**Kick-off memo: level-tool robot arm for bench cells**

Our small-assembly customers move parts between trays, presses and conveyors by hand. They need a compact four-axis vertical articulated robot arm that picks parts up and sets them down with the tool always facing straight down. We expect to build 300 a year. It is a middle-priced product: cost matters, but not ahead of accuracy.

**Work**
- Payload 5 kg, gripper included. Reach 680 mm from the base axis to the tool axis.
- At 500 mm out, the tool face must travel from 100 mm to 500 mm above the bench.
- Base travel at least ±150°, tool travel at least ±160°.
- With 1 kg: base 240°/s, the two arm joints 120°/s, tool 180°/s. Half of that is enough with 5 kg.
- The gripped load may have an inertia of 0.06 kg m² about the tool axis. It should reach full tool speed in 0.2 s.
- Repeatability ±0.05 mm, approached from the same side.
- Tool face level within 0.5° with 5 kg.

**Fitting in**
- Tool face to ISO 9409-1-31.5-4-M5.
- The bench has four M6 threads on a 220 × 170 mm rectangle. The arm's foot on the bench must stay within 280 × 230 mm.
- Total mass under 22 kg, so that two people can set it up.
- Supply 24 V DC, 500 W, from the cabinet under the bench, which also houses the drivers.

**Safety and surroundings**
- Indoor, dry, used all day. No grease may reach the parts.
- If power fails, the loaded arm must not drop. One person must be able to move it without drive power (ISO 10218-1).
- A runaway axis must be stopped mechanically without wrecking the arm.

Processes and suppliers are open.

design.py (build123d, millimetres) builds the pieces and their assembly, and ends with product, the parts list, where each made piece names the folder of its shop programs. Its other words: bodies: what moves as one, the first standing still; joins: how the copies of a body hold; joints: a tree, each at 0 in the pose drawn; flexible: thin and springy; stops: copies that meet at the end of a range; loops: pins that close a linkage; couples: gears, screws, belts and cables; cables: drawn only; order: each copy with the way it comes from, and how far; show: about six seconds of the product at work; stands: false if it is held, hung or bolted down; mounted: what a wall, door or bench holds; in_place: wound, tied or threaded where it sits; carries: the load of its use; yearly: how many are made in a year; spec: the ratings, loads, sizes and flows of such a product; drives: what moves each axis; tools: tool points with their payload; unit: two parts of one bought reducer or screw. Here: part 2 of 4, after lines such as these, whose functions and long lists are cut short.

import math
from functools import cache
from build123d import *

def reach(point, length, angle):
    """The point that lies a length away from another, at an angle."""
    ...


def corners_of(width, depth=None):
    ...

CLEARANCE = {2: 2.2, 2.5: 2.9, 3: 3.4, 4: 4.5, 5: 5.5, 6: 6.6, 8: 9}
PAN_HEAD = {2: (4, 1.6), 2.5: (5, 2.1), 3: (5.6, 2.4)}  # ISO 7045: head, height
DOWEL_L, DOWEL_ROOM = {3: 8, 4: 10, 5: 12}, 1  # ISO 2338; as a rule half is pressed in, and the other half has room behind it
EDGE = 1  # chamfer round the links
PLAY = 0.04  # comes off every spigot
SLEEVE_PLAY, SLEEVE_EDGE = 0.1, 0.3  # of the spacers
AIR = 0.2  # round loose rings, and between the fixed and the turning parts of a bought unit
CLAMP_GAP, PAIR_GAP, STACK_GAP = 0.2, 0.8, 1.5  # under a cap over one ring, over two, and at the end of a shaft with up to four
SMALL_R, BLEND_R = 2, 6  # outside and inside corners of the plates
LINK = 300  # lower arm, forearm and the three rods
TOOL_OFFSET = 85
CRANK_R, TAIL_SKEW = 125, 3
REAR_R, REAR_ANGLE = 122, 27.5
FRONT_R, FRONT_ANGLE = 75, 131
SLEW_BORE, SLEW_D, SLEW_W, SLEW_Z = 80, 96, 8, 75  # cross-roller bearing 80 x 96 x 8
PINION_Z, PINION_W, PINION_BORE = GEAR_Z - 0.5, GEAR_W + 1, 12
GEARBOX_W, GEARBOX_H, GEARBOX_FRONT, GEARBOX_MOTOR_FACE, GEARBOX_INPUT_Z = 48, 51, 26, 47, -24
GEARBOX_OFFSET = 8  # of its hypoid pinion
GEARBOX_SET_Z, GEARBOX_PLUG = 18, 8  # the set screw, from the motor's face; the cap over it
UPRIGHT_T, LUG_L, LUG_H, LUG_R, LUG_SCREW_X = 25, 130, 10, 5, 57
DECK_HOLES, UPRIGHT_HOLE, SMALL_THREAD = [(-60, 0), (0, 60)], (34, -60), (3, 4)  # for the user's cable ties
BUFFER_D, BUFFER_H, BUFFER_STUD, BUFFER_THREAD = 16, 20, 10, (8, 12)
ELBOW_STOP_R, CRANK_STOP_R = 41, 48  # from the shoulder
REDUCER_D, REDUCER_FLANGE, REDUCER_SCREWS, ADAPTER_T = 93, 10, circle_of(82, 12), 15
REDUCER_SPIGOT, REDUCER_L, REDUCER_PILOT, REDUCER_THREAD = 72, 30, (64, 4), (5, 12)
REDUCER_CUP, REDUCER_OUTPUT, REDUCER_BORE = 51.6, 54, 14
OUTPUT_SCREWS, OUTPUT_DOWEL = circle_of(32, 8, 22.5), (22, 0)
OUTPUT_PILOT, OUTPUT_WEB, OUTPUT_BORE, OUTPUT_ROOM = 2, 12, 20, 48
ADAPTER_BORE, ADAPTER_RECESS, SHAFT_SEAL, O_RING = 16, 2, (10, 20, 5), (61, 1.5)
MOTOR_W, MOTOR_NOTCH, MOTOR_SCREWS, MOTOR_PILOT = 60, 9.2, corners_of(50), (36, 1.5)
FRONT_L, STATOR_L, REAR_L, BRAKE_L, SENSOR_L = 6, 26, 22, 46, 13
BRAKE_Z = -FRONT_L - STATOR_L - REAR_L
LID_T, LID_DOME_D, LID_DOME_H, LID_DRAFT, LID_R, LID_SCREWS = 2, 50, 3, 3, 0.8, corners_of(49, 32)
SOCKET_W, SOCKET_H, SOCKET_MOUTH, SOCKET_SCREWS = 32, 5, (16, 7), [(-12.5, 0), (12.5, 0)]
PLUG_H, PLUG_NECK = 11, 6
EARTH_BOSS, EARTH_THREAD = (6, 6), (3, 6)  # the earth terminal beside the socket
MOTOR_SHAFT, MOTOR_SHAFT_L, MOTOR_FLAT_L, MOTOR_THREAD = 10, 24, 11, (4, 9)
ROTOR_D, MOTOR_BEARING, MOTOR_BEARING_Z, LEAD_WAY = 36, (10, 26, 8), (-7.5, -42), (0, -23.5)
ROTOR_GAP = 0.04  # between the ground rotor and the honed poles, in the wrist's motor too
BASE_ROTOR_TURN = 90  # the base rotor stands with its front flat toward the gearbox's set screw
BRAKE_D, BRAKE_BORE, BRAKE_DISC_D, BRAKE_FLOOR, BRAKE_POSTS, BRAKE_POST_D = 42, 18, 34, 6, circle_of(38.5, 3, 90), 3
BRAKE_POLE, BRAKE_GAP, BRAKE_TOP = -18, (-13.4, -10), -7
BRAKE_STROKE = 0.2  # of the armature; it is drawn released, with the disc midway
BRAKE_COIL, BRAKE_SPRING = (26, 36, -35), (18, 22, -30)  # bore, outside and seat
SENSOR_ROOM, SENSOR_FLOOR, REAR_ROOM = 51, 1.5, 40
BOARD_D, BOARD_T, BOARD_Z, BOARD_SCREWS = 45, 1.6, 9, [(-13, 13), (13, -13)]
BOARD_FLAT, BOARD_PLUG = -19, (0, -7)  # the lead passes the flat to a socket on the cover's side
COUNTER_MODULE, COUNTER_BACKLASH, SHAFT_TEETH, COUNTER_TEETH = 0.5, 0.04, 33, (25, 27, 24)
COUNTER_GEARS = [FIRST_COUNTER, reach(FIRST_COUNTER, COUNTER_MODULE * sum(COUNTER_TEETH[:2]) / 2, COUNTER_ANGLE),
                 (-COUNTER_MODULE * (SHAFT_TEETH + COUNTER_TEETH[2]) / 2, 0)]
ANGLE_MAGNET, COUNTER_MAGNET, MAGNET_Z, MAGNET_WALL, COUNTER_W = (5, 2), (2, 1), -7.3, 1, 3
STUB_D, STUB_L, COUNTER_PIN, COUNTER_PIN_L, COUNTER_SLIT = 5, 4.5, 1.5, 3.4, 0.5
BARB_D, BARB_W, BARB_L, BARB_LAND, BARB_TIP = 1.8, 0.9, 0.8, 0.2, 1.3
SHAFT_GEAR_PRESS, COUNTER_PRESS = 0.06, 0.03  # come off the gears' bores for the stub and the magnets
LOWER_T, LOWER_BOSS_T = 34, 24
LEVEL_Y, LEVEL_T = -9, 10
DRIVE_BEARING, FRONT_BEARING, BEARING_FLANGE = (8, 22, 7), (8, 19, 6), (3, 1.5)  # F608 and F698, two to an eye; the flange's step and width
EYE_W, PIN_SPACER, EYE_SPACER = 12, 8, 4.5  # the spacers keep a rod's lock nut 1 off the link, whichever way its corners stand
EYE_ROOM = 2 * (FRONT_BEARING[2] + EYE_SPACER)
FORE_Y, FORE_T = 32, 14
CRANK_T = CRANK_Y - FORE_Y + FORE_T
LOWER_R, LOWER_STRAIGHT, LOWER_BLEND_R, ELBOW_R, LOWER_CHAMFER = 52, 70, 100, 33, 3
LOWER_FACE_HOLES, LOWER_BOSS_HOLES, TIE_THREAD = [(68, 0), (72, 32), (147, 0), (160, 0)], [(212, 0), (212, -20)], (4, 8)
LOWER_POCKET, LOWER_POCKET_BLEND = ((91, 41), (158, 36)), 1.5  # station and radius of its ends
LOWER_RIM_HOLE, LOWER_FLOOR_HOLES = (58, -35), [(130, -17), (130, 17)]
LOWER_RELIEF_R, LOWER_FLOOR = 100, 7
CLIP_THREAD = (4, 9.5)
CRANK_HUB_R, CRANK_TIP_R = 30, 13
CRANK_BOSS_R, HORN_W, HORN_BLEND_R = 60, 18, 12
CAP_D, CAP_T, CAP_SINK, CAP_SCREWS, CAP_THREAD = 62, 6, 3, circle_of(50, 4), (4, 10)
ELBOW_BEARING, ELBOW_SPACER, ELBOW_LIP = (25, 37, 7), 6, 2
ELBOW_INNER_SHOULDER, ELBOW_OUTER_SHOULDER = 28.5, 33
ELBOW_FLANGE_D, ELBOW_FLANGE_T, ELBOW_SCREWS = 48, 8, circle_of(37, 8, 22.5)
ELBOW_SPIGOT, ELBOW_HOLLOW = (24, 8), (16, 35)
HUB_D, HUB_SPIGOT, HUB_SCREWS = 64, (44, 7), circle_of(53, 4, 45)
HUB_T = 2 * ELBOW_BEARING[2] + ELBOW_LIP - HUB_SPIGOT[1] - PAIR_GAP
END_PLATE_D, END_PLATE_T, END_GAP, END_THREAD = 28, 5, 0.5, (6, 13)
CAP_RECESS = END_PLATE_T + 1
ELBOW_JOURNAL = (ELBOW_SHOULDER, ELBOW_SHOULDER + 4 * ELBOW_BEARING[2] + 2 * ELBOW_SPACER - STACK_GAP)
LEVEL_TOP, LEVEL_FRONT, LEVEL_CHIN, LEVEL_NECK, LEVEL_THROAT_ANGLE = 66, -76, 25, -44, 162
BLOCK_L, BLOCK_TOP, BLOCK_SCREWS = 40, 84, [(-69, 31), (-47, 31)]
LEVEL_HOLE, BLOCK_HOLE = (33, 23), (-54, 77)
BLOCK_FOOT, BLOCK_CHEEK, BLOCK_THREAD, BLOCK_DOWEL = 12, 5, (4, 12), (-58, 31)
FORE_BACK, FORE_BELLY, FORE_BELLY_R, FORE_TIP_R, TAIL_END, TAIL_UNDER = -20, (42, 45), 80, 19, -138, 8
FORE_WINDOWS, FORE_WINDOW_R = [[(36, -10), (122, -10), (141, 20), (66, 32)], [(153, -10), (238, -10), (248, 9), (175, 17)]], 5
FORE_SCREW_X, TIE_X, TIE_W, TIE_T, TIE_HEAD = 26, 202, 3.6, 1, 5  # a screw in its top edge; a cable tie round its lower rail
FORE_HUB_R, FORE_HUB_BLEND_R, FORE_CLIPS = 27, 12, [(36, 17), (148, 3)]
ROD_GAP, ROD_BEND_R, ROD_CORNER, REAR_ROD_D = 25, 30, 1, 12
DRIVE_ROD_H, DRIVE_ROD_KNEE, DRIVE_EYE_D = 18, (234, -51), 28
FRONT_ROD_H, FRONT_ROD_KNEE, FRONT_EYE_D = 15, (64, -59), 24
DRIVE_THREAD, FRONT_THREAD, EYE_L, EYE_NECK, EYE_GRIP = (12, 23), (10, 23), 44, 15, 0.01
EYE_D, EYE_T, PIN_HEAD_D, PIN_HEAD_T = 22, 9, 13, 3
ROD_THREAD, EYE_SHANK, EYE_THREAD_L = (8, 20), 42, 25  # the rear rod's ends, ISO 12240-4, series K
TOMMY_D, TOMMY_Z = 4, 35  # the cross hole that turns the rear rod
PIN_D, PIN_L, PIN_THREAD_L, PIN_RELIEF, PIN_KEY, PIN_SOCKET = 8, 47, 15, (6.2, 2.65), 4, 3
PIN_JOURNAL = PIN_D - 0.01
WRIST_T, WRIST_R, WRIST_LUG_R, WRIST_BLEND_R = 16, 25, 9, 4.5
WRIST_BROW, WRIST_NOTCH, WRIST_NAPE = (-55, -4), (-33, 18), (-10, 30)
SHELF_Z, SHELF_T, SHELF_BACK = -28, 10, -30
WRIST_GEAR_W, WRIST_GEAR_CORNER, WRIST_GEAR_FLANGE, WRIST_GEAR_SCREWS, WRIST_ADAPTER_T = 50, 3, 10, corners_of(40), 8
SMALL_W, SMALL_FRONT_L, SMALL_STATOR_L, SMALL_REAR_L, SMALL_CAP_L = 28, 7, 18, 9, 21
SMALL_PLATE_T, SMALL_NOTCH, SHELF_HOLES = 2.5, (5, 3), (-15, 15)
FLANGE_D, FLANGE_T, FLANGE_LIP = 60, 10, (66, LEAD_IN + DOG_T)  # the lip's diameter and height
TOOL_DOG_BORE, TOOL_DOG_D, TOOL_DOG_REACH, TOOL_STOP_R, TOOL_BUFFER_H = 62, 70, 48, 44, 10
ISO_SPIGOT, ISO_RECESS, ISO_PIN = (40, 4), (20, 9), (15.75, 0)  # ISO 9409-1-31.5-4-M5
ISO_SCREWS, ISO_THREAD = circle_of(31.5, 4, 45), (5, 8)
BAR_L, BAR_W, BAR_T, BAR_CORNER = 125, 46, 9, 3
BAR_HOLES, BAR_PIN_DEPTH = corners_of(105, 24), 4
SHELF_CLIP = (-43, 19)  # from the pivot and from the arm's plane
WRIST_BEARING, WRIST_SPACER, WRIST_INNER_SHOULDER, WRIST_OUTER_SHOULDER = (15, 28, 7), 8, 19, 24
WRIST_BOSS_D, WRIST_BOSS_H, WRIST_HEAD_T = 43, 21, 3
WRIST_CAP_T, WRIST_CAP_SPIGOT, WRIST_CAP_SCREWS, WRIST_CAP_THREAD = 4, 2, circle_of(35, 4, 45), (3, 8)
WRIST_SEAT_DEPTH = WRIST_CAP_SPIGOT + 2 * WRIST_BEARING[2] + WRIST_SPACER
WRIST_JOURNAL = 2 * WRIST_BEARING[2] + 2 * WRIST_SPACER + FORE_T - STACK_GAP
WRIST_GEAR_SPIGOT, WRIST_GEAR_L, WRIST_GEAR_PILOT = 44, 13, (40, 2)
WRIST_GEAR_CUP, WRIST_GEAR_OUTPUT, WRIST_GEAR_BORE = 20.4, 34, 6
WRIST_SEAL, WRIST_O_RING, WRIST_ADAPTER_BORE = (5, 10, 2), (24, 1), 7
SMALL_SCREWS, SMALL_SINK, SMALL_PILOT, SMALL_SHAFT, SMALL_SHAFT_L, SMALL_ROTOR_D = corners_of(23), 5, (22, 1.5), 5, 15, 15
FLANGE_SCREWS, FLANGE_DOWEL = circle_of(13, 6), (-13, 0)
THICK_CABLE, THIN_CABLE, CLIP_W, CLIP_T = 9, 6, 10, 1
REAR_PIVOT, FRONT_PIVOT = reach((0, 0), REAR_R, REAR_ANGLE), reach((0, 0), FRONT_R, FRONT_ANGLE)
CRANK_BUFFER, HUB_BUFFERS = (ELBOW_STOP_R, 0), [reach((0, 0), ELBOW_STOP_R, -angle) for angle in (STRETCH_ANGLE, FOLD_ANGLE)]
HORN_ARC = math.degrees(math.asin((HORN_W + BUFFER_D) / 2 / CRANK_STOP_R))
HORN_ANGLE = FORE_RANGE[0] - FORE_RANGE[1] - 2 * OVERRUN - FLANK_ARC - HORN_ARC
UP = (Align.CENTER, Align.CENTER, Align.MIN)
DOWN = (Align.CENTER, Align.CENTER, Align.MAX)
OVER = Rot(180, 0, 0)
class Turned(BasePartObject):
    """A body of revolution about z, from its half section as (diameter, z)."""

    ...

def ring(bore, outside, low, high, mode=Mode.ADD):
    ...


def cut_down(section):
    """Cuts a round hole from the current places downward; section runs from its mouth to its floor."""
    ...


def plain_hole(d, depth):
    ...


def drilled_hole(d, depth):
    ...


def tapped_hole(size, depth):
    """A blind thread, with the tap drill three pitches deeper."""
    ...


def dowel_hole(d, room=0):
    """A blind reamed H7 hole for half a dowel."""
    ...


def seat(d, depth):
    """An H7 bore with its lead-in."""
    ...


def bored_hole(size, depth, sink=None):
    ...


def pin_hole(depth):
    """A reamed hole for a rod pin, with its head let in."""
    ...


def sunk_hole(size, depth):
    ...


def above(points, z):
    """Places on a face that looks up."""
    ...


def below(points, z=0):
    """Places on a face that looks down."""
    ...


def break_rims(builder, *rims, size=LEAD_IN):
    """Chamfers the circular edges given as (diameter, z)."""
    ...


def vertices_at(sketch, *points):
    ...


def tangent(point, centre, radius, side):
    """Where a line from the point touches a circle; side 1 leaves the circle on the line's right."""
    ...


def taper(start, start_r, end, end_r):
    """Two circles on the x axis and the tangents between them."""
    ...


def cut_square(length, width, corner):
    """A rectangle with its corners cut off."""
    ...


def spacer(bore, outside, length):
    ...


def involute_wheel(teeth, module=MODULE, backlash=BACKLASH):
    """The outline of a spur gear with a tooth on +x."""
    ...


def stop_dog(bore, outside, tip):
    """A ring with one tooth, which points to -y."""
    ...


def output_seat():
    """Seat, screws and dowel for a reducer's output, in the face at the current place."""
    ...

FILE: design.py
def make_lower_arm():
    elbow, knee = (LINK, 0), (LOWER_STRAIGHT, LOWER_R)
    touch = tangent(knee, elbow, ELBOW_R, 1)
    with BuildPart() as arm:
        with BuildSketch() as outline:
            with BuildLine():
                Polyline((0, LOWER_R), knee, touch)
                ThreePointArc(touch, (LINK + ELBOW_R, 0), (touch[0], -touch[1]))
                Polyline((touch[0], -touch[1]), (knee[0], -knee[1]), (0, -LOWER_R))
                ThreePointArc((0, -LOWER_R), (-LOWER_R, 0), (0, LOWER_R))
            make_face()
            fillet(vertices_at(outline, knee, (knee[0], -knee[1])), LOWER_BLEND_R)
        extrude(amount=LOWER_T)
        chamfer(arm.edges().group_by(Axis.Z)[-1], LOWER_CHAMFER)
        extrude(taper(*LOWER_POCKET[0], *LOWER_POCKET[1]), LOWER_T - LOWER_FLOOR, dir=(0, 0, 1), mode=Mode.SUBTRACT)
        fillet(arm.edges().filter_by_position(Axis.Z, LOWER_T - LOWER_FLOOR - AIR, LOWER_T - LOWER_FLOOR + AIR), LOWER_POCKET_BLEND)
        with below([elbow]):  # room for the elbow plate
            plain_hole(2 * LOWER_RELIEF_R, LOWER_T - LOWER_BOSS_T)
        with above([(0, 0)], LOWER_T):
            output_seat()
        with below([(0, 0)]):
            plain_hole(OUTPUT_ROOM, LOWER_T - OUTPUT_PILOT - OUTPUT_WEB)
        with above([elbow], LOWER_T):
            seat(ELBOW_BEARING[1], LOWER_BOSS_T - ELBOW_LIP)
            plain_hole(ELBOW_OUTER_SHOULDER, LOWER_BOSS_T)
            with Locations(*CAP_SCREWS):
                tapped_hole(*CAP_THREAD)
        with above(LOWER_FACE_HOLES, LOWER_T):  # for the user's cable ties
            plain_hole(4, LOWER_FLOOR)
        with above(LOWER_BOSS_HOLES, LOWER_T):
            tapped_hole(*TIE_THREAD)
        with below([LOWER_RIM_HOLE]):
            tapped_hole(*CLIP_THREAD)
        with below(LOWER_FLOOR_HOLES, LOWER_T - LOWER_FLOOR):
            tapped_hole(*SMALL_THREAD)
        with below(HUB_BUFFERS):
            tapped_hole(*BUFFER_THREAD)
    return arm.part


def make_crank():
    roots = [reach((0, 0), CRANK_HUB_R, HORN_ANGLE + way * HORN_ARC) for way in (-1, 1)]
    with BuildPart() as crank:
        with BuildSketch() as outline:
            add(taper(0, CRANK_HUB_R, CRANK_R, CRANK_TIP_R))
            add(taper(0, HORN_W / 2, CRANK_STOP_R, HORN_W / 2), rotation=HORN_ANGLE)
            fillet(vertices_at(outline, *roots), HORN_BLEND_R)
        extrude(amount=CRANK_T, dir=(0, 0, 1))
        ring(2 * CRANK_BOSS_R, 3 * CRANK_R, 0, CRANK_T - FORE_T, Mode.SUBTRACT)
        chamfer(crank.edges().group_by(Axis.Z)[-1], EDGE)
        with below([(0, 0)]):
            output_seat()
        with above([(0, 0)], CRANK_T):
            plain_hole(OUTPUT_ROOM, CRANK_T - OUTPUT_PILOT - OUTPUT_WEB)
        with below([(CRANK_R, 0)], CRANK_T - FORE_T):
            seat(PIN_D, FORE_T)
        with above([CRANK_BUFFER], CRANK_T):
            tapped_hole(*BUFFER_THREAD)
    return crank.part


FORE_EDGE_HOLE = Pos(FORE_SCREW_X, FORE_BACK, FORE_T / 2) * Rot(90, 0, 0)


def make_forearm():
    wrist, tail = (LINK, 0), [(TAIL_END, TAIL_UNDER), (TAIL_END, FORE_BACK)]
    under, over = tangent(FORE_BELLY, wrist, FORE_TIP_R, 1), tangent((0, FORE_BACK), wrist, FORE_TIP_R, -1)
    with BuildPart() as arm:
        with BuildSketch() as outline:
            with BuildLine():
                Polyline(under, FORE_BELLY, *tail, (0, FORE_BACK), over)
                ThreePointArc(over, (LINK + FORE_TIP_R, 0), under)
            make_face()
            fillet(vertices_at(outline, *tail), BLEND_R)
            fillet(vertices_at(outline, FORE_BELLY), FORE_BELLY_R)
            Circle(FORE_HUB_R)
            fillet(vertices_at(outline, (-FORE_HUB_R, FORE_BACK), (FORE_HUB_R, FORE_BACK)), FORE_HUB_BLEND_R)
        extrude(amount=FORE_T, dir=(0, 0, 1))
        with BuildSketch() as windows:
            for window in FORE_WINDOWS:
                Polygon(*window, align=None)
            fillet(windows.vertices(), FORE_WINDOW_R)
        extrude(amount=FORE_T, dir=(0, 0, 1), mode=Mode.SUBTRACT)
        chamfer(arm.edges().group_by(Axis.Z)[-1] + arm.edges().group_by(Axis.Z)[0], EDGE)
        for point, d in (((0, 0), ELBOW_SPIGOT[0]), (wrist, WRIST_BEARING[0]), (reach((0, 0), CRANK_R, 180 + TAIL_SKEW), PIN_D)):
            with above([point], FORE_T):
                seat(d, FORE_T)
        with below(ELBOW_SCREWS):
            bored_hole(4, FORE_T)
        with below(FORE_CLIPS):
            tapped_hole(*CLIP_THREAD)
        with Locations(FORE_EDGE_HOLE):
            tapped_hole(*TIE_THREAD)
    return arm.part


def make_elbow_plate():
    hub_r, tip_r = HUB_D / 2, LEVEL_TOP - REAR_PIVOT[1]
    slope = REAR_ANGLE - 90 + math.degrees(math.asin((hub_r - tip_r) / REAR_R))
    hub_touch, tip_touch = reach((0, 0), hub_r, slope), reach(REAR_PIVOT, tip_r, slope)
    neck, throat = (LEVEL_NECK, LEVEL_CHIN), reach((0, 0), hub_r, LEVEL_THROAT_ANGLE)
    nose = [(LEVEL_FRONT, LEVEL_TOP), (LEVEL_FRONT, LEVEL_CHIN)]
    with BuildPart() as plate:
        with BuildSketch() as outline:
            with BuildLine():
                Polyline((REAR_PIVOT[0], LEVEL_TOP), *nose, neck, throat)
                ThreePointArc(throat, (0, -hub_r), hub_touch)
                Line(hub_touch, tip_touch)
                ThreePointArc(tip_touch, reach(REAR_PIVOT, tip_r, 0), (REAR_PIVOT[0], LEVEL_TOP))
            make_face()
            fillet(vertices_at(outline, neck, throat), BLEND_R)
            fillet(vertices_at(outline, *nose), SMALL_R)
        extrude(amount=LEVEL_T, dir=(0, 0, 1))
        with below([(0, 0)]):
            seat(*HUB_SPIGOT)
            plain_hole(ELBOW_OUTER_SHOULDER, LEVEL_T)
        with below([*HUB_SCREWS, LEVEL_HOLE]):
            plain_hole(4, LEVEL_T)
        with below([FRONT_PIVOT, REAR_PIVOT]):
            seat(PIN_D, LEVEL_T)
        with below([BLOCK_DOWEL]):
            dowel_hole(4)
        with above(BLOCK_SCREWS, LEVEL_T):
            bored_hole(4, LEVEL_T)
    return plate.part


def make_pivot_block():
    """The far cheek of the front rod's clevis, which steadies the pin's head; z = 0 lies against the elbow plate."""
    middle = LEVEL_FRONT + BLOCK_L / 2
    with BuildPart() as block:
        with BuildSketch(), Locations((middle, LEVEL_CHIN)):
            RectangleRounded(BLOCK_L, BLOCK_TOP - LEVEL_CHIN, SMALL_R, align=(Align.CENTER, Align.MIN))
        extrude(amount=-EYE_ROOM - BLOCK_CHEEK)
        with Locations((middle, LEVEL_CHIN + BLOCK_FOOT)):
            Box(BLOCK_L, BLOCK_TOP, EYE_ROOM, align=(Align.CENTER, Align.MIN, Align.MAX), mode=Mode.SUBTRACT)
        with Locations(*BLOCK_SCREWS):
            tapped_hole(*BLOCK_THREAD)
        with Locations(BLOCK_DOWEL):
            dowel_hole(4, DOWEL_ROOM)
        with below([FRONT_PIVOT], -EYE_ROOM - BLOCK_CHEEK):
            seat(PIN_HEAD_D, BLOCK_CHEEK)
        with below([BLOCK_HOLE], -EYE_ROOM - BLOCK_CHEEK):
            plain_hole(4, BLOCK_CHEEK)
    return block.part


def rod_ends(knee):
    """The places of a rod's two eyes, each with x pointing into the rod."""
    return [Pos(x, 0) * Rot(0, 0, math.degrees(math.atan2(knee[1], knee[0] - x))) for x in (0, LINK)]


def bent_rod(knee, height, thread):
    """A square bar between eyes at x = 0 and x = LINK, bent at the knee; z = 0 is its middle."""
    faces = [eye * Pos(ROD_GAP, 0) * Rot(0, -90, 0) for eye in rod_ends(knee)]
    with BuildPart() as rod:
        with BuildLine() as path:
            FilletPolyline(faces[0].position, knee, faces[1].position, radius=ROD_BEND_R)
        with BuildSketch(faces[0]):
            RectangleRounded(height, height, ROD_CORNER)
        sweep(path=path.line)
        with Locations(*faces):
            tapped_hole(*thread)
    return rod.part


def make_drive_rod():
    return bent_rod(DRIVE_ROD_KNEE, DRIVE_ROD_H, DRIVE_THREAD)


def make_front_rod():
    return bent_rod(FRONT_ROD_KNEE, FRONT_ROD_H, FRONT_THREAD)


def eye_width(bearing):
    """An eye is a little narrower than its two bearings between their flanges, so that their rings butt."""
    return 2 * (bearing[2] - BEARING_FLANGE[1]) - AIR


def eye_neck(ball, size):
    """Where an eye's cone leaves its ball, as (radius, z)."""
    radius = size / 2 + 1.5
    return radius, math.sqrt((ball / 2) ** 2 - radius ** 2)


def eye_blank(ball, size):
    """A ball on a threaded shank along z."""
    with BuildPart() as blank:
        with BuildSketch(Plane.XZ):
            with BuildLine():
                Polyline((0, -ball / 2), (0, EYE_L), (size / 2 - EDGE, EYE_L), (size / 2, EYE_L - EDGE), (size / 2, EYE_NECK), eye_neck(ball, size))
                ThreePointArc(eye_neck(ball, size), (ball / 2, 0), (0, -ball / 2))
            make_face()
        revolve(axis=Axis.Z)
    return blank.part


def rod_eye(ball, size, bearing):
    """That ball, milled flat and bored along y for a light press fit."""
    width = eye_width(bearing)
    with BuildPart() as eye:
        add(eye_blank(ball, size))
        with Locations(*[Rot(turn, 0, 0) * Pos(0, 0, width / 2) for turn in (90, -90)]):
            Cylinder(EYE_NECK, ball, align=UP, mode=Mode.SUBTRACT)
            cut_down([(bearing[1] + 2 * SLEEVE_EDGE, 0), (bearing[1] - EYE_GRIP, -SLEEVE_EDGE), (bearing[1] - EYE_GRIP, -width)])
    return eye.part


def make_drive_eye():
    return rod_eye(DRIVE_EYE_D, DRIVE_THREAD[0], DRIVE_BEARING)


def make_front_eye():
    return rod_eye(FRONT_EYE_D, FRONT_THREAD[0], FRONT_BEARING)


TOMMY_HOLE = Pos(REAR_ROD_D / 2, 0, TOMMY_Z) * Rot(0, 90, 0)


def make_rear_rod():
    """The thread at z = 0, beside the cross hole, is left-handed."""
    length = LINK - 2 * ROD_GAP
    with BuildPart() as rod:
        Cylinder(REAR_ROD_D / 2, length, align=UP)
        break_rims(rod, (REAR_ROD_D, 0), (REAR_ROD_D, length))
        with Locations(OVER, Pos(0, 0, length)):
            tapped_hole(*ROD_THREAD)
        with Locations(TOMMY_HOLE):
            plain_hole(TOMMY_D, REAR_ROD_D)
    return rod.part


def make_rod_pin():
    """The head stands on z = 0. The journal is h6; the thread begins in a relief."""
    (root, width), relief, head = PIN_RELIEF, PIN_THREAD_L - PIN_L, PIN_HEAD_D - PLAY
    with BuildPart() as pin:
        Turned([(0, PIN_HEAD_T), (head, PIN_HEAD_T), (head, 0), (PIN_JOURNAL, 0), (PIN_JOURNAL, relief + width),
                (root, relief + width), (root, relief), (PIN_D, relief), (PIN_D, -PIN_L), (0, -PIN_L)])
        break_rims(pin, (head, PIN_HEAD_T))
        break_rims(pin, (PIN_D, -PIN_L), size=EDGE)
        with BuildSketch(Plane.XY.offset(PIN_HEAD_T)):
            RegularPolygon(PIN_KEY / 2, 6, major_radius=False)
        extrude(amount=-PIN_SOCKET, mode=Mode.SUBTRACT)
        with above([(0, 0)], PIN_HEAD_T):
            drilled_hole(PIN_KEY, PIN_SOCKET + 1)
    return pin.part


def make_pin_spacer():
    return spacer(PIN_D + SLEEVE_PLAY, PIN_HEAD_D, PIN_SPACER)


def make_eye_spacer():
    return spacer(PIN_D + SLEEVE_PLAY, PIN_HEAD_D, EYE_SPACER)


# ------------------------------------------------------------------------------------------------ elbow
def make_elbow_shaft():
    """z = 0 lies against the forearm."""
    bore, spigot = ELBOW_BEARING[0], ELBOW_SPIGOT[0] - PLAY
    (shoulder, end), (hollow, depth) = ELBOW_JOURNAL, ELBOW_HOLLOW
    with BuildPart() as shaft:
        Turned([(0, -ELBOW_SPIGOT[1]), (spigot, -ELBOW_SPIGOT[1]), (spigot, 0), (ELBOW_FLANGE_D, 0),
                (ELBOW_FLANGE_D, ELBOW_FLANGE_T), (ELBOW_INNER_SHOULDER, ELBOW_FLANGE_T),
                (ELBOW_INNER_SHOULDER, shoulder), (bore, shoulder), (bore, end), (0, end)])
        break_rims(shaft, (spigot, -ELBOW_SPIGOT[1]), (bore, end), (ELBOW_FLANGE_D, 0), (ELBOW_FLANGE_D, ELBOW_FLANGE_T))
        with above([(0, 0)], end):
            tapped_hole(*END_THREAD)
        with below([(0, 0)], -ELBOW_SPIGOT[1]):
            drilled_hole(hollow, depth)
        with below(ELBOW_SCREWS):
            plain_hole(4, ELBOW_FLANGE_T)
    return shaft.part


def make_plate_hub():
    """Carries the elbow plate's bearings; z = 0 is the flange's face toward the plate."""
    spigot, top = HUB_SPIGOT[0] - PLAY, HUB_SPIGOT[1]
    with BuildPart() as hub:
        Turned([(ELBOW_OUTER_SHOULDER, -HUB_T), (HUB_D, -HUB_T), (HUB_D, 0), (spigot, 0), (spigot, top), (ELBOW_OUTER_SHOULDER, top)])
        break_rims(hub, (spigot, top), (HUB_D, -HUB_T))
        with above([(0, 0)], top):
            seat(ELBOW_BEARING[1], 2 * ELBOW_BEARING[2] - PAIR_GAP)
        with below(HUB_SCREWS, -HUB_T):
            bored_hole(4, HUB_T)
    return hub.part


def make_elbow_cap():
    """z = 0 is the flange's face toward the lower arm."""
    spigot = ELBOW_BEARING[1] - PLAY
    depth = LOWER_BOSS_T - ELBOW_LIP - 2 * ELBOW_BEARING[2] - ELBOW_SPACER + PAIR_GAP
    with BuildPart() as cap:
        Turned([(0, -depth), (spigot, -depth), (spigot, 0), (CAP_D, 0), (CAP_D, CAP_T), (0, CAP_T)])
        break_rims(cap, (spigot, -depth))
        break_rims(cap, (CAP_D, CAP_T), size=EDGE)
        with below([(0, 0)], -depth):
            plain_hole(ELBOW_OUTER_SHOULDER, CAP_RECESS)
        with above(CAP_SCREWS, CAP_T):
            bored_hole(4, CAP_T, CAP_SINK)
    return cap.part


def make_end_plate():
    with BuildPart() as plate:
        Cylinder(END_PLATE_D / 2, END_PLATE_T, align=UP)
        break_rims(plate, (END_PLATE_D, END_PLATE_T))
        with above([(0, 0)], END_PLATE_T):
            sunk_hole(6, END_PLATE_T)
    return plate.part


def make_elbow_inner_spacer():
    return spacer(ELBOW_BEARING[0] + SLEEVE_PLAY, ELBOW_INNER_SHOULDER, ELBOW_SPACER)


def make_elbow_outer_spacer():
    return spacer(ELBOW_OUTER_SHOULDER, ELBOW_BEARING[1] - SLEEVE_PLAY, ELBOW_SPACER)


# ------------------------------------------------------------------------------------------------ wrist
SHELF_FRONT_HOLES = [Pos(-TOOL_OFFSET - WRIST_GEAR_W / 2, SHELF_Z + SHELF_T / 2, WRIST_T - WRIST_GEAR_W / 2 + z) * Rot(0, -90, 0) for z in SHELF_HOLES]


def make_wrist_bracket():
    """Origin on the pivot in the side plate's far face; the shelf runs back from the near face."""
    tip, top = -TOOL_OFFSET - WRIST_GEAR_W / 2, SHELF_Z + SHELF_T
    chin, nose = (0, SHELF_Z), (WRIST_BROW[0], top)
    heel, neck = tangent(chin, (0, 0), WRIST_R, -1), tangent(WRIST_NAPE, (0, 0), WRIST_R, 1)
    lug_front, lug_back = tangent(WRIST_NOTCH, FRONT_PIVOT, WRIST_LUG_R, 1), tangent(WRIST_NAPE, FRONT_PIVOT, WRIST_LUG_R, -1)
    with BuildPart() as bracket:
        with BuildSketch() as outline:
            with BuildLine():
                Polyline(lug_front, WRIST_NOTCH, WRIST_BROW, nose, (tip, top), (tip, SHELF_Z), chin, heel)
                ThreePointArc(heel, (WRIST_R, 0), neck)
                Polyline(neck, WRIST_NAPE, lug_back)
                ThreePointArc(lug_back, reach(FRONT_PIVOT, WRIST_LUG_R, FRONT_ANGLE), lug_front)
            make_face()
            fillet(vertices_at(outline, WRIST_NOTCH, WRIST_NAPE, nose), WRIST_BLEND_R)
        extrude(amount=WRIST_T, dir=(0, 0, 1))
        Cylinder(WRIST_BOSS_D / 2, WRIST_BOSS_H, align=DOWN)
        with Locations((tip, SHELF_Z, WRIST_T)):
            Box(SHELF_BACK - tip, SHELF_T, WRIST_GEAR_W, align=(Align.MIN, Align.MIN, Align.MAX))
        chamfer(bracket.edges().filter_by(Axis.Y).group_by(Axis.X)[0], WRIST_GEAR_CORNER)
        with below([(0, 0)], -WRIST_BOSS_H):
            seat(WRIST_BEARING[1], WRIST_SEAT_DEPTH)
            plain_hole(WRIST_OUTER_SHOULDER, WRIST_SEAT_DEPTH + WRIST_HEAD_T + 1)
            with Locations(*WRIST_CAP_SCREWS):
                tapped_hole(*WRIST_CAP_THREAD)
        with above([FRONT_PIVOT], WRIST_T):
            pin_hole(WRIST_T)
        with below([(x - TOOL_OFFSET, SHELF_Z + SHELF_T / 2) for x in SHELF_HOLES], WRIST_T - WRIST_GEAR_W):
            tapped_hole(*SMALL_THREAD)
        with Locations(*SHELF_FRONT_HOLES):
            tapped_hole(*SMALL_THREAD)
        with Locations(Plane(origin=(-TOOL_OFFSET, SHELF_Z, WRIST_T - WRIST_GEAR_W / 2), x_dir=(1, 0, 0), z_dir=(0, -1, 0))):
            seat(WRIST_GEAR_SPIGOT, SHELF_T)
            with Locations(*WRIST_GEAR_SCREWS, (TOOL_OFFSET + SHELF_CLIP[0], -SHELF_CLIP[1])):
                plain_hole(4, SHELF_T)
            with Locations((TOOL_STOP_R, 0)):
                plain_hole(BUFFER_THREAD[0], SHELF_T)
    return bracket.part


def make_wrist_shaft():
    """The head stands on z = 0."""
    bore, end = WRIST_BEARING[0], WRIST_JOURNAL
    with BuildPart() as shaft:
        Turned([(0, WRIST_HEAD_T), (WRIST_INNER_SHOULDER, WRIST_HEAD_T), (WRIST_INNER_SHOULDER, 0), (bore, 0), (bore, -end), (0, -end)])
        break_rims(shaft, (bore, -end), (WRIST_INNER_SHOULDER, WRIST_HEAD_T))
        with below([(0, 0)], -end):
            tapped_hole(*END_THREAD)
    return shaft.part

def make_wrist_cap():
    """z = 0 is the flange's face toward the bracket's boss."""
    spigot, bore, depth = WRIST_BEARING[1] - PLAY, WRIST_OUTER_SHOULDER, WRIST_CAP_SPIGOT + PAIR_GAP
    with BuildPart() as cap:
        Turned([(bore, -depth), (spigot, -depth), (spigot, 0), (WRIST_BOSS_D, 0),
                (WRIST_BOSS_D, WRIST_CAP_T), (bore, WRIST_CAP_T)])
        break_rims(cap, (spigot, -depth))
        with above(WRIST_CAP_SCREWS, WRIST_CAP_T):
            sunk_hole(3, WRIST_CAP_T)
    return cap.part


def make_wrist_inner_spacer():
    return spacer(WRIST_BEARING[0] + SLEEVE_PLAY, WRIST_INNER_SHOULDER, WRIST_SPACER)


def make_wrist_outer_spacer():
    return spacer(WRIST_OUTER_SHOULDER, WRIST_BEARING[1] - SLEEVE_PLAY, WRIST_SPACER)


def make_wrist_adapter():
    """The motor's face is z = 0."""
    with BuildPart() as adapter:
        extrude(cut_square(WRIST_GEAR_W, WRIST_GEAR_W, WRIST_GEAR_CORNER), WRIST_ADAPTER_T)
        with above([(0, 0)], WRIST_ADAPTER_T):
            seat(WRIST_GEAR_PILOT[0], WRIST_GEAR_PILOT[1] + AIR)
            plain_hole(WRIST_ADAPTER_BORE, WRIST_ADAPTER_T)
        with below([(0, 0)]):
            seat(SMALL_PILOT[0], ADAPTER_RECESS)
        with below([(0, 0)], ADAPTER_RECESS):
            seat(*WRIST_SEAL[1:])
        with above(SMALL_SCREWS, WRIST_ADAPTER_T):
            bored_hole(2.5, WRIST_ADAPTER_T, SMALL_SINK)
        with above(WRIST_GEAR_SCREWS, WRIST_ADAPTER_T):
            plain_hole(CLEARANCE[4], WRIST_ADAPTER_T)
    return adapter.part


def make_tool_flange():
    """z runs down, from its back to the tool's face."""
    face, spigot = FLANGE_T + ISO_SPIGOT[1], ISO_SPIGOT[0] - 0.02
    with BuildPart() as flange:
        Turned([(0, 0), (FLANGE_D, 0), (FLANGE_D, FLANGE_LIP[1]), FLANGE_LIP, (FLANGE_LIP[0], FLANGE_T),
                (spigot, FLANGE_T), (spigot, face), (0, face)])
        break_rims(flange, (FLANGE_D, 0), (FLANGE_LIP[0], FLANGE_T), (spigot, face))
        with below([(0, 0)]):
            seat(WRIST_GEAR_OUTPUT, OUTPUT_PILOT)
        with above([(0, 0)], face):
            seat(*ISO_RECESS)
        with above(FLANGE_SCREWS, face - ISO_RECESS[1]):
            plain_hole(CLEARANCE[3], face - ISO_RECESS[1])
        with above(ISO_SCREWS, face):
            tapped_hole(*ISO_THREAD)
        with above([ISO_PIN], face):
            dowel_hole(5, DOWEL_L[5] / 2 - BAR_PIN_DEPTH)
        with below([FLANGE_DOWEL], OUTPUT_PILOT):  # this dowel is pressed home here, and has its room in the reducer's output
            dowel_hole(3, DOWEL_ROOM)
    return flange.part


def make_tool_dog():
    """It lies on the tool flange's lip, shut in by the wrist's shelf."""
    return stop_dog(TOOL_DOG_BORE, TOOL_DOG_D, TOOL_DOG_REACH)


def make_tool_bar():
    """The user's flat tool carrier; z runs down from its back."""
    with BuildPart() as bar:
        extrude(cut_square(BAR_L, BAR_W, BAR_CORNER), BAR_T)
        with below([(0, 0)]):
            seat(ISO_SPIGOT[0], OUTPUT_PILOT)
        with above(ISO_SCREWS, BAR_T):
            sunk_hole(5, BAR_T)
        with below([ISO_PIN], OUTPUT_PILOT):  # blind, so that the dowel can't drop out
            dowel_hole(5, BAR_PIN_DEPTH + END_GAP - DOWEL_L[5] / 2)
        with below(BAR_HOLES):
            plain_hole(4, BAR_T)
    return bar.part


# ------------------------------------------------------------------------------------------------ encoder
def motor_outline():
    """The 60 mm frame, with its corners cut back for the mounting screws."""
    with BuildSketch() as outline:
        Rectangle(MOTOR_W, MOTOR_W)
        with Locations(*corners_of(MOTOR_W)):
            RectangleRounded(2 * MOTOR_NOTCH, 2 * MOTOR_NOTCH, 4, mode=Mode.SUBTRACT)
        chamfer([v for v in outline.vertices() if max(abs(v.X), abs(v.Y)) > MOTOR_W / 2 - 0.01], 2)
    return outline.sketch


def make_encoder_board():
    with BuildPart() as board:
        with BuildSketch():
            Circle(BOARD_D / 2)
            with Locations((0, BOARD_FLAT)):
                Rectangle(BOARD_D, BOARD_D, align=(Align.CENTER, Align.MAX), mode=Mode.SUBTRACT)
            with Locations(*BOARD_SCREWS):
                Circle(CLEARANCE[2] / 2, mode=Mode.SUBTRACT)
        extrude(amount=BOARD_T)
    return board.part


def make_encoder_cover():
    """z = 0 lies against the sensor housing."""
    with BuildPart() as cover:
        extrude(motor_outline(), LID_T)
        with BuildSketch(Plane.XY.offset(LID_T)):
            Circle(LID_DOME_D / 2)
        extrude(amount=LID_DOME_H, taper=LID_DRAFT)
        with BuildSketch():
            Circle(LID_DOME_D / 2 - LID_T)
        extrude(amount=LID_DOME_H, taper=LID_DRAFT, mode=Mode.SUBTRACT)
        fillet([e for e in cover.edges() if e.is_closed and e.center().Z > LID_T / 2], LID_R)
        with above(LID_SCREWS, LID_T):
            plain_hole(CLEARANCE[3], LID_T)
    return cover.part


# ------------------------------------------------------------------------------------------------ bought: motors
def stator(outline, length, bore):
    """An eight-pole stack of 0.35 laminations, from z = 0 down, with open slots between the pole shoes. Sheets and teeth are"""
    with BuildSketch() as slots:
        Circle(0.73 * bore)
        Circle(0.55 * bore, mode=Mode.SUBTRACT)
        with PolarLocations(0, 4):
            Rectangle(2 * bore, 0.18 * bore, rotation=22.5, mode=Mode.SUBTRACT)
            Rectangle(2 * bore, 0.18 * bore, rotation=67.5, mode=Mode.SUBTRACT)
        with PolarLocations(bore / 2, 8):
            Rectangle(0.2 * bore, 0.05 * bore)
    with BuildPart() as stack:
        extrude(outline, -length)
        extrude(slots.sketch, -length, mode=Mode.SUBTRACT)
        plain_hole(bore + 2 * ROTOR_GAP, length)
    return stack.part


def winding(length, bore):
    """Eight coils on that stack's poles, and the ring that links them."""
    pole, wire = 0.18 * bore, 0.08 * bore
    with BuildPart() as coil:
        with BuildSketch(Plane.YZ.offset(0.56 * bore)), Locations((0, -length / 2)):
            RectangleRounded(pole + 2 * wire, length + 2 * wire, wire)
            Rectangle(pole, length, mode=Mode.SUBTRACT)
        extrude(amount=0.14 * bore)
    with BuildPart() as coils:
        with PolarLocations(0, 8, 22.5):
            add(coil.part)
        ring(1.16 * bore, 1.3 * bore, -length - 1.1 * wire, -length - wire / 2)
    return coils.part


def shaft_flat(d, low, high, turn=0):
    """Cuts a flat on a shaft; it faces +x unless it is turned."""
    with Locations(Rot(0, 0, turn) * Pos(d / 2 - d / 20, 0, high)):
        Box(d, d, high - low, align=(Align.MIN, Align.CENTER, Align.MAX), mode=Mode.SUBTRACT)


def motor_shaft(d, length, flat, end_screw):
    """Cuts the flat and the end thread of a shaft that stands out from z = 0."""
    shaft_flat(d, length - flat, length)
    with above([(0, 0)], length):
        plain_hole(end_screw, 3 * end_screw)


def flat_bore(d, low, high):
    """Cuts the bore that takes such a shaft."""
    with BuildSketch(Plane.XY.offset(low)) as bore:
        Circle(d / 2)
        with Locations((d / 2 - d / 20, 0)):
            Rectangle(d, d, align=(Align.MIN, Align.CENTER), mode=Mode.SUBTRACT)
    extrude(bore.sketch, high - low, mode=Mode.SUBTRACT)


def small_bearing(bore, outside, width):
    """A shielded ball bearing inside a bought unit."""
    inner, outer = bore + 0.3 * (outside - bore), outside - 0.3 * (outside - bore)
    with BuildPart() as bearing:
        ring(bore + PLAY, outside, 0, width)
        ring(inner, outer, 0, 0.5, Mode.SUBTRACT)
        ring(inner, outer, width - 0.5, width, Mode.SUBTRACT)
    return bearing.part


def make_motor_front():
    with BuildPart() as front:
        extrude(cut_square(MOTOR_W, MOTOR_W, 2), -FRONT_L)
        Cylinder((MOTOR_PILOT[0] - PLAY) / 2, MOTOR_PILOT[1], align=UP)
        ring(0, MOTOR_BEARING[1], -FRONT_L, MOTOR_BEARING_Z[0] + MOTOR_BEARING[2], Mode.SUBTRACT)
        ring(0, MOTOR_SHAFT + 2, 0, MOTOR_PILOT[1], Mode.SUBTRACT)
        ring(ROTOR_D, 1.5 * ROTOR_D, -FRONT_L, -2.5, Mode.SUBTRACT)
        with Locations(*MOTOR_SCREWS):
            plain_hole(CLEARANCE[4], FRONT_L)
    return front.part


def make_motor_stator():
    return stator(motor_outline(), STATOR_L, ROTOR_D)


def make_motor_winding():
    return winding(STATOR_L, ROTOR_D)


def make_motor_rear():
    top = -FRONT_L - STATOR_L
    with BuildPart() as rear:
        extrude(Pos(0, 0, top) * motor_outline(), -REAR_L)
        ring(0, MOTOR_BEARING[1], MOTOR_BEARING_Z[1], top, Mode.SUBTRACT)
        ring(ROTOR_D - 4, 1.5 * ROTOR_D, top - 12, top, Mode.SUBTRACT)
        ring(0, MOTOR_SHAFT + 6, BRAKE_Z, top, Mode.SUBTRACT)
        ring(0, REAR_ROOM, BRAKE_Z, BRAKE_Z + 7, Mode.SUBTRACT)
        with above([LEAD_WAY], top):
            plain_hole(5, REAR_L)
    return rear.part


def rotor(back, stub_turn=0):
    """Shaft and toothed magnet core; the shaft's stub ends in the sensor housing, which begins at z = back."""
    top, low = MOTOR_BEARING_Z[0] - 0.5, -FRONT_L - STATOR_L + 1
    middle = (top + low) / 2
    with BuildPart() as part:
        ring(0, MOTOR_SHAFT, back + 2, MOTOR_SHAFT_L)
        ring(0, STUB_D, back - STUB_L, back + 2)
        shaft_flat(STUB_D, back - STUB_L, back - SENSOR_FLOOR, stub_turn)
        ring(0, ROTOR_D, low, top)
        ring(ROTOR_D - 4, ROTOR_D, middle - 1, middle + 1, Mode.SUBTRACT)
        motor_shaft(MOTOR_SHAFT, MOTOR_SHAFT_L, MOTOR_FLAT_L, 3)
    return part.part


def make_base_rotor():
    return rotor(BRAKE_Z, BASE_ROTOR_TURN)


def make_arm_rotor():
    """The flat along its rear end drives the brake disc"""
    back = BRAKE_Z - BRAKE_L
    with BuildPart() as part:
        add(rotor(back))
        shaft_flat(MOTOR_SHAFT, back, BRAKE_Z + BRAKE_TOP + END_GAP)
    return part.part


def make_motor_bearing():
    return small_bearing(*MOTOR_BEARING)


def make_brake_housing():
    """The brake's parts count z from the rear bracket's face."""
    with BuildPart() as housing:
        extrude(motor_outline(), -BRAKE_L)
        plain_hole(MOTOR_W - 6, BRAKE_L - BRAKE_FLOOR)
        plain_hole(MOTOR_SHAFT + 6, BRAKE_L)
        with Locations(LEAD_WAY):
            plain_hole(5, BRAKE_L)
    return housing.part


def make_brake_magnet():
    """The pot magnet with its three posts and pressure plate."""
    with BuildPart() as magnet:
        ring(14, BRAKE_D, BRAKE_FLOOR - BRAKE_L, BRAKE_POLE)
        ring(*BRAKE_COIL, BRAKE_POLE, Mode.SUBTRACT)
        ring(0, BRAKE_SPRING[1] + 2 * AIR, BRAKE_SPRING[2], BRAKE_POLE, Mode.SUBTRACT)
        with above(BRAKE_POSTS, BRAKE_POLE):
            Cylinder(BRAKE_POST_D / 2, BRAKE_GAP[1] - BRAKE_POLE, align=UP)
        ring(BRAKE_BORE, BRAKE_D, BRAKE_GAP[1], BRAKE_TOP)
    return magnet.part


def make_brake_coil():
    with BuildPart() as coil:
        ring(*BRAKE_COIL, BRAKE_POLE - 1)
    return coil.part


def make_brake_spring():
    """Three active coils of 2 mm wire, 21 long when free."""
    with BuildPart() as spring:
        ring(*BRAKE_SPRING, BRAKE_POLE)
    return spring.part


def make_brake_armature():
    with BuildPart() as armature:
        ring(BRAKE_BORE, BRAKE_D, BRAKE_POLE, BRAKE_GAP[0])
        with above(BRAKE_POSTS, BRAKE_GAP[0]):
            plain_hole(BRAKE_POST_D, BRAKE_GAP[0] - BRAKE_POLE)
    return armature.part


def make_brake_disc():
    """It slides on the shaft's flat, so that the armature can press it onto the plate."""
    with BuildPart() as disc:
        ring(0, BRAKE_BORE - 2, BRAKE_POLE + 2, BRAKE_TOP)
        ring(0, BRAKE_DISC_D, BRAKE_GAP[0] + BRAKE_STROKE / 2, BRAKE_GAP[1] - BRAKE_STROKE / 2)
        flat_bore(MOTOR_SHAFT + PLAY, BRAKE_POLE, 0)
    return disc.part


def socket_face():
    """The middle of the motor's socket, in the sensor housing, with z pointing out."""
    return Pos(0, -MOTOR_W / 2 - SOCKET_H, -SENSOR_L / 2) * Rot(90, 0, 0)


def earth_terminal():
    """The face of the earth terminal's boss on the socket's side, with z pointing out."""
    return socket_face() * Pos(-SOCKET_W / 2 - EARTH_BOSS[1], 0, -EARTH_BOSS[0] / 2 - AIR) * Rot(0, -90, 0)


def keyed_mouth(play=0):
    """The socket's outline; one cut corner keys the plug."""
    with BuildSketch() as mouth:
        Rectangle(SOCKET_MOUTH[0] - play, SOCKET_MOUTH[1] - play)
        chamfer(mouth.vertices().group_by(Axis.X)[-1].sort_by(Axis.Y)[-1], 2)
    return mouth.sketch


def counter_pin():
    """A counter gear's post. It is slit to its foot, so that its barbs give as the gear is pushed over them."""
    tip = COUNTER_PIN_L + BARB_L
    with BuildPart() as pin:
        Turned([(0, COUNTER_PIN_L), (BARB_D, COUNTER_PIN_L), (BARB_D, COUNTER_PIN_L + BARB_LAND), (BARB_TIP, tip), (0, tip)])
        Box(2 * BARB_D, BARB_W, tip, align=UP, mode=Mode.INTERSECT)
        ring(0, COUNTER_PIN, 0, COUNTER_PIN_L)
        Box(COUNTER_SLIT, BARB_D, tip, align=UP, mode=Mode.SUBTRACT)
    return pin.part


def make_sensor_housing():
    with BuildPart() as housing:
        extrude(motor_outline(), -SENSOR_L)
        with Locations(socket_face()):
            Box(SOCKET_W, SENSOR_L, SOCKET_H, align=DOWN)
        with Locations(earth_terminal()):
            Cylinder(EARTH_BOSS[0] / 2, EARTH_BOSS[1] + EDGE, align=DOWN)
            plain_hole(*EARTH_THREAD)
        ring(0, SENSOR_ROOM, -SENSOR_L, -SENSOR_FLOOR, Mode.SUBTRACT)
        with below(BOARD_SCREWS, -SENSOR_FLOOR):
            Cylinder(2.5, BOARD_Z - SENSOR_FLOOR, align=UP)
        with below(COUNTER_GEARS, -SENSOR_FLOOR):
            add(counter_pin())
        with below(BOARD_SCREWS, -BOARD_Z):
            plain_hole(2, 6)
        with below(LID_SCREWS, -SENSOR_L):
            plain_hole(3, 9)
        plain_hole(7, SENSOR_FLOOR)
        with Locations(LEAD_WAY):
            plain_hole(5, SENSOR_L)
        extrude(socket_face() * keyed_mouth(), -4, mode=Mode.SUBTRACT)
        with Locations(socket_face()):
            plain_hole(6, SOCKET_H + 7)
            with Locations(*SOCKET_SCREWS):
                plain_hole(2.5, 7)
    return housing.part


def sensor_gear(teeth, gap, magnet, press):
    """A resin gear, a gap off the floor, with a boss that holds the magnet that a sensor reads; z counts as in the sensor housing."""
    with BuildPart() as gear:
        with BuildSketch(Plane.XY.offset(-SENSOR_FLOOR - gap)):
            add(involute_wheel(teeth, COUNTER_MODULE, COUNTER_BACKLASH))
        extrude(amount=-COUNTER_W)
        ring(0, magnet[0] + 2 * MAGNET_WALL, MAGNET_Z, -SENSOR_FLOOR - COUNTER_W)
        with below([(0, 0)], MAGNET_Z):
            plain_hole(magnet[0] - press, magnet[1])
    return gear.part


def make_shaft_magnet():
    """The shaft's gear, which carries the angle magnet."""
    with BuildPart() as gear:
        add(sensor_gear(SHAFT_TEETH, END_GAP, ANGLE_MAGNET, SHAFT_GEAR_PRESS))
        flat_bore(STUB_D - SHAFT_GEAR_PRESS, -STUB_L, 0)
    return gear.part


def counter_gear(k):
    """The post's barbs lie in the magnet's bore, under the magnet, which is pressed in flush with the boss."""
    with BuildPart() as gear:
        add(sensor_gear(COUNTER_TEETH[k], PLAY, COUNTER_MAGNET, COUNTER_PRESS))
        plain_hole(COUNTER_PIN + 2 * PLAY, -MAGNET_Z)
        ring(0, COUNTER_MAGNET[0] - COUNTER_PRESS, MAGNET_Z, 2 * PLAY - SENSOR_FLOOR - COUNTER_PIN_L, Mode.SUBTRACT)
    return gear.part


def disc_magnet(d, height):
    with BuildPart() as magnet:
        ring(0, d, MAGNET_Z, MAGNET_Z + height)
    return magnet.part


def make_motor_plug():
    with BuildPart() as plug:
        extrude(cut_square(SOCKET_W, SENSOR_L, 1.5), PLUG_H)
        extrude(keyed_mouth(AIR), -4 + AIR)
        Cylinder(THICK_CABLE / 2 + 1.5, PLUG_H + PLUG_NECK, align=UP)
        with above(SOCKET_SCREWS, PLUG_H):
            plain_hole(CLEARANCE[2.5], PLUG_H)
    return plug.part


SMALL_STATOR_Z = -SMALL_FRONT_L
SMALL_REAR_Z = SMALL_STATOR_Z - SMALL_STATOR_L
SMALL_CAP_Z = SMALL_REAR_Z - SMALL_REAR_L
SMALL_SOCKET = Pos(SMALL_W / 2 + 5, 0, SMALL_REAR_Z + 3) * Rot(0, 90, 0)


def make_wrist_motor_front():
    with BuildPart() as front:
        extrude(cut_square(SMALL_W, SMALL_W, 1), -SMALL_FRONT_L)
        Cylinder((SMALL_PILOT[0] - PLAY) / 2, SMALL_PILOT[1], align=UP)
        ring(0, 1.5 * SMALL_ROTOR_D, -SMALL_FRONT_L, -5, Mode.SUBTRACT)
        ring(0, 13, -5, -1, Mode.SUBTRACT)
        ring(0, SMALL_SHAFT + 1, -1, SMALL_PILOT[1], Mode.SUBTRACT)
        with Locations(*SMALL_SCREWS):
            plain_hole(2.5, 4.5)
    return front.part


def make_wrist_stator():
    return stator(cut_square(SMALL_W, SMALL_W, 2), SMALL_STATOR_L, SMALL_ROTOR_D)


def make_wrist_winding():
    return winding(SMALL_STATOR_L, SMALL_ROTOR_D)


def make_wrist_motor_rear():
    with BuildPart() as rear:
        extrude(Pos(0, 0, SMALL_REAR_Z) * cut_square(SMALL_W, SMALL_W, 1), -SMALL_REAR_L)
        ring(0, 1.5 * SMALL_ROTOR_D, SMALL_REAR_Z - 2, SMALL_REAR_Z, Mode.SUBTRACT)
        ring(0, 13, SMALL_REAR_Z - 6, SMALL_REAR_Z, Mode.SUBTRACT)
        ring(0, SMALL_SHAFT + 1, SMALL_CAP_Z, SMALL_REAR_Z, Mode.SUBTRACT)
        with above(corners_of(SMALL_W - SMALL_NOTCH[0]), SMALL_CAP_Z):
            Box(SMALL_NOTCH[0], SMALL_NOTCH[0], SMALL_NOTCH[1], align=UP, mode=Mode.SUBTRACT)
        with below(SMALL_SCREWS, SMALL_CAP_Z + SMALL_NOTCH[1]):  # the heads of its four tie screws
            Cylinder(PAN_HEAD[2][0] / 2, PAN_HEAD[2][1], align=UP)
    return rear.part


def make_wrist_encoder_plate():
    with BuildPart() as plate:
        with BuildSketch(Plane.XY.offset(SMALL_CAP_Z)):
            RectangleRounded(SMALL_W, SMALL_W, 2)
            Circle(SMALL_ROTOR_D / 2, mode=Mode.SUBTRACT)
        extrude(amount=-SMALL_PLATE_T)
    return plate.part


def make_wrist_motor_bearing():
    return small_bearing(SMALL_SHAFT, 13, 4)


def make_wrist_rotor():
    with BuildPart() as part:
        ring(0, SMALL_SHAFT, SMALL_CAP_Z - 5, SMALL_SHAFT_L)
        ring(0, SMALL_ROTOR_D, SMALL_REAR_Z, SMALL_STATOR_Z)
        ring(0, 9, SMALL_CAP_Z - 9, SMALL_CAP_Z - 5)  # encoder magnet
        motor_shaft(SMALL_SHAFT, SMALL_SHAFT_L, 8, 2.5)
    return part.part


def make_wrist_encoder_cap():
    """The black cap, with the socket that hangs down its rear side."""
    with BuildPart() as cap:
        with BuildSketch(Plane.XY.offset(SMALL_CAP_Z)), Locations((2.5, 0)):
            RectangleRounded(SMALL_W + 5, SMALL_W, 2)
        extrude(amount=-SMALL_CAP_L)
        fillet(cap.edges().group_by(Axis.Z)[0], 1.5)
        ring(0, SMALL_W - 3, SMALL_CAP_Z - SMALL_CAP_L + 2, SMALL_CAP_Z, Mode.SUBTRACT)
        with above([(0, 0)], SMALL_CAP_Z):
            Box(SMALL_W, SMALL_W, SMALL_PLATE_T, align=DOWN, mode=Mode.SUBTRACT)
        with Locations((SMALL_W / 2, 0, SMALL_CAP_Z)):
            Box(5, 18, SMALL_REAR_L + 10, align=(Align.MIN, Align.CENTER, Align.MIN))
        extrude(SMALL_SOCKET * Rot(0, 0, 90) * keyed_mouth(3), -4, mode=Mode.SUBTRACT)
    return cap.part


def make_wrist_encoder_board():
    top = SMALL_CAP_Z - 11.5
    with BuildPart() as board:
        ring(0, SMALL_W - 3, top - 1.2, top)
        with Locations((0, 0, top)):
            Box(5, 5, 1.2, align=UP)
        with Locations((0, 0, top - 1.2)):
            Box(9, 9, 1.4, align=DOWN)
    return board.part


def make_wrist_plug():
    with BuildPart() as plug:
        extrude(cut_square(17, 10, 1.5), 10)
        extrude(keyed_mouth(3 - PLAY), -4)
        Cylinder(THIN_CABLE / 2 + 1, 14, align=UP)
    return plug.part


# ------------------------------------------------------------------------------------------------ bought: gears
# Teeth are not drawn
def roller_track(d, z, size, mode=Mode.ADD):
    """The ring of crossed rollers, or its groove."""
    Turned([(d - 2 * size, z), (d, z - size), (d + 2 * size, z), (d, z + size)], mode)


def make_slew_outer_ring():
    middle = (SLEW_BORE + SLEW_D) / 2
    with BuildPart() as part:
        ring(middle + 2 * AIR, SLEW_D, 0, SLEW_W)
        roller_track(middle, SLEW_W / 2, 2.55, Mode.SUBTRACT)
    return part.part


def make_slew_inner_ring():
    middle = (SLEW_BORE + SLEW_D) / 2
    with BuildPart() as part:
        ring(SLEW_BORE, middle - 2 * AIR, 0, SLEW_W)
        roller_track(middle, SLEW_W / 2, 2.5)
    return part.part


def flexspline(cup, mouth, floor, output, length, bore, track):
    """The thin cup, and the output flange that is the cross-roller bearing's inner ring."""
    Turned([(cup, mouth), (cup, floor + 0.8), (cup / 2, floor + 0.8), (cup / 2, floor + 2), (output - PLAY, floor + 2),
            (output - PLAY, length), (bore, length), (bore, floor), (cup - 1.6, floor), (cup - 1.6, mouth)])
    roller_track(output, *track)


def wave_generator(cup, low, high, shaft, shaft_end, end_screw):
    """The cam with its thin ball bearing, on a hub that a screw draws onto the motor's shaft."""
    outside = cup - 1.6 - 2 * AIR
    with BuildPart() as part:
        ring(0, outside, low, high)
        ring(0, 2 * shaft, low - 2, shaft_end + 3)
        for z in (low, high - 1):
            ring(outside - 8, outside - 3, z, z + 1, Mode.SUBTRACT)
        flat_bore(shaft, low - 2, shaft_end)
        ring(0, CLEARANCE[end_screw], shaft_end, shaft_end + 3, Mode.SUBTRACT)
    return part.part


def make_circular_spline():
    back = -REDUCER_FLANGE - REDUCER_PILOT[1]
    with BuildPart() as spline:
        ring(REDUCER_CUP + 2 * AIR, REDUCER_D, -REDUCER_FLANGE, 0)
        ring(REDUCER_CUP + 2 * AIR, REDUCER_PILOT[0] - PLAY, back, 0)
        break_rims(spline, (REDUCER_D, 0), (REDUCER_D, -REDUCER_FLANGE), (REDUCER_PILOT[0] - PLAY, back))
        ring(REDUCER_PILOT[0] - 2.4, REDUCER_PILOT[0], back + 1, back + 3, Mode.SUBTRACT)
        with Locations(*REDUCER_SCREWS):
            plain_hole(CLEARANCE[5], REDUCER_FLANGE)
    return spline.part


def make_output_bearing():
    with BuildPart() as bearing:
        ring(REDUCER_OUTPUT + 2 * AIR, REDUCER_SPIGOT - PLAY, 0, UPRIGHT_T)
        break_rims(bearing, (REDUCER_SPIGOT - PLAY, UPRIGHT_T))
        roller_track(REDUCER_OUTPUT, 18, 4.05, Mode.SUBTRACT)
    return bearing.part


def make_flexspline():
    with BuildPart() as output:
        flexspline(REDUCER_CUP, -9, 10, REDUCER_OUTPUT, REDUCER_L, REDUCER_BORE, (18, 4))
        with above(OUTPUT_SCREWS, REDUCER_L):
            plain_hole(6, 11)
        with above([OUTPUT_DOWEL], REDUCER_L):
            plain_hole(5, DOWEL_L[5] / 2)
    return output.part


def make_wave_generator():
    return wave_generator(REDUCER_CUP, -9, -1, MOTOR_SHAFT, MOTOR_SHAFT_L - ADAPTER_T - REDUCER_FLANGE, 3)


def make_wrist_circular_spline():
    back, (bore, cord) = -WRIST_GEAR_FLANGE - WRIST_GEAR_PILOT[1], WRIST_O_RING
    with BuildPart() as case:
        extrude(cut_square(WRIST_GEAR_W, WRIST_GEAR_W, WRIST_GEAR_CORNER), -WRIST_GEAR_FLANGE)
        ring(0, WRIST_GEAR_PILOT[0] - PLAY, back, 0)
        ring(0, WRIST_GEAR_SPIGOT - PLAY, 0, SHELF_T)
        break_rims(case, (WRIST_GEAR_SPIGOT - PLAY, SHELF_T))
        ring(0, WRIST_GEAR_CUP + 2 * AIR, back, SHELF_T, Mode.SUBTRACT)
        ring(0, WRIST_GEAR_OUTPUT + 2 * AIR, 3, SHELF_T, Mode.SUBTRACT)
        ring(bore - 0.4 * cord, bore + 2.4 * cord, back, back + 0.75 * cord - AIR, Mode.SUBTRACT)
        roller_track(WRIST_GEAR_OUTPUT, 7, 2.05, Mode.SUBTRACT)
        with Locations(*WRIST_GEAR_SCREWS):
            plain_hole(CLEARANCE[4], WRIST_GEAR_FLANGE)
    return case.part


def make_wrist_flexspline():
    with BuildPart() as output:
        flexspline(WRIST_GEAR_CUP, -9.5, 1.5, WRIST_GEAR_OUTPUT, WRIST_GEAR_L, WRIST_GEAR_BORE, (7, 2))
        with above(FLANGE_SCREWS, WRIST_GEAR_L):
            plain_hole(3, 7)
        with above([FLANGE_DOWEL], WRIST_GEAR_L):
            plain_hole(3, DOWEL_L[3] / 2)
    return output.part


def make_wrist_wave_generator():
    shaft_end = SMALL_SHAFT_L - WRIST_ADAPTER_T - WRIST_GEAR_FLANGE
    return wave_generator(WRIST_GEAR_CUP, -9, -3, SMALL_SHAFT, shaft_end, 2.5)


GEARBOX_INPUT = Location(Plane(origin=(GEARBOX_OFFSET, GEARBOX_MOTOR_FACE, GEARBOX_INPUT_Z), x_dir=(0, 0, 1), z_dir=(0, -1, 0)))
GEARBOX_KEY_HOLE = Pos(GEARBOX_W / 2, GEARBOX_MOTOR_FACE - GEARBOX_SET_Z, GEARBOX_INPUT_Z) * Rot(0, 90, 0)  # the motor comes off in place
GEARBOX_BEARING, GEARBOX_BEARING_Z = (PINION_BORE, 24, 6), (-9, -46)
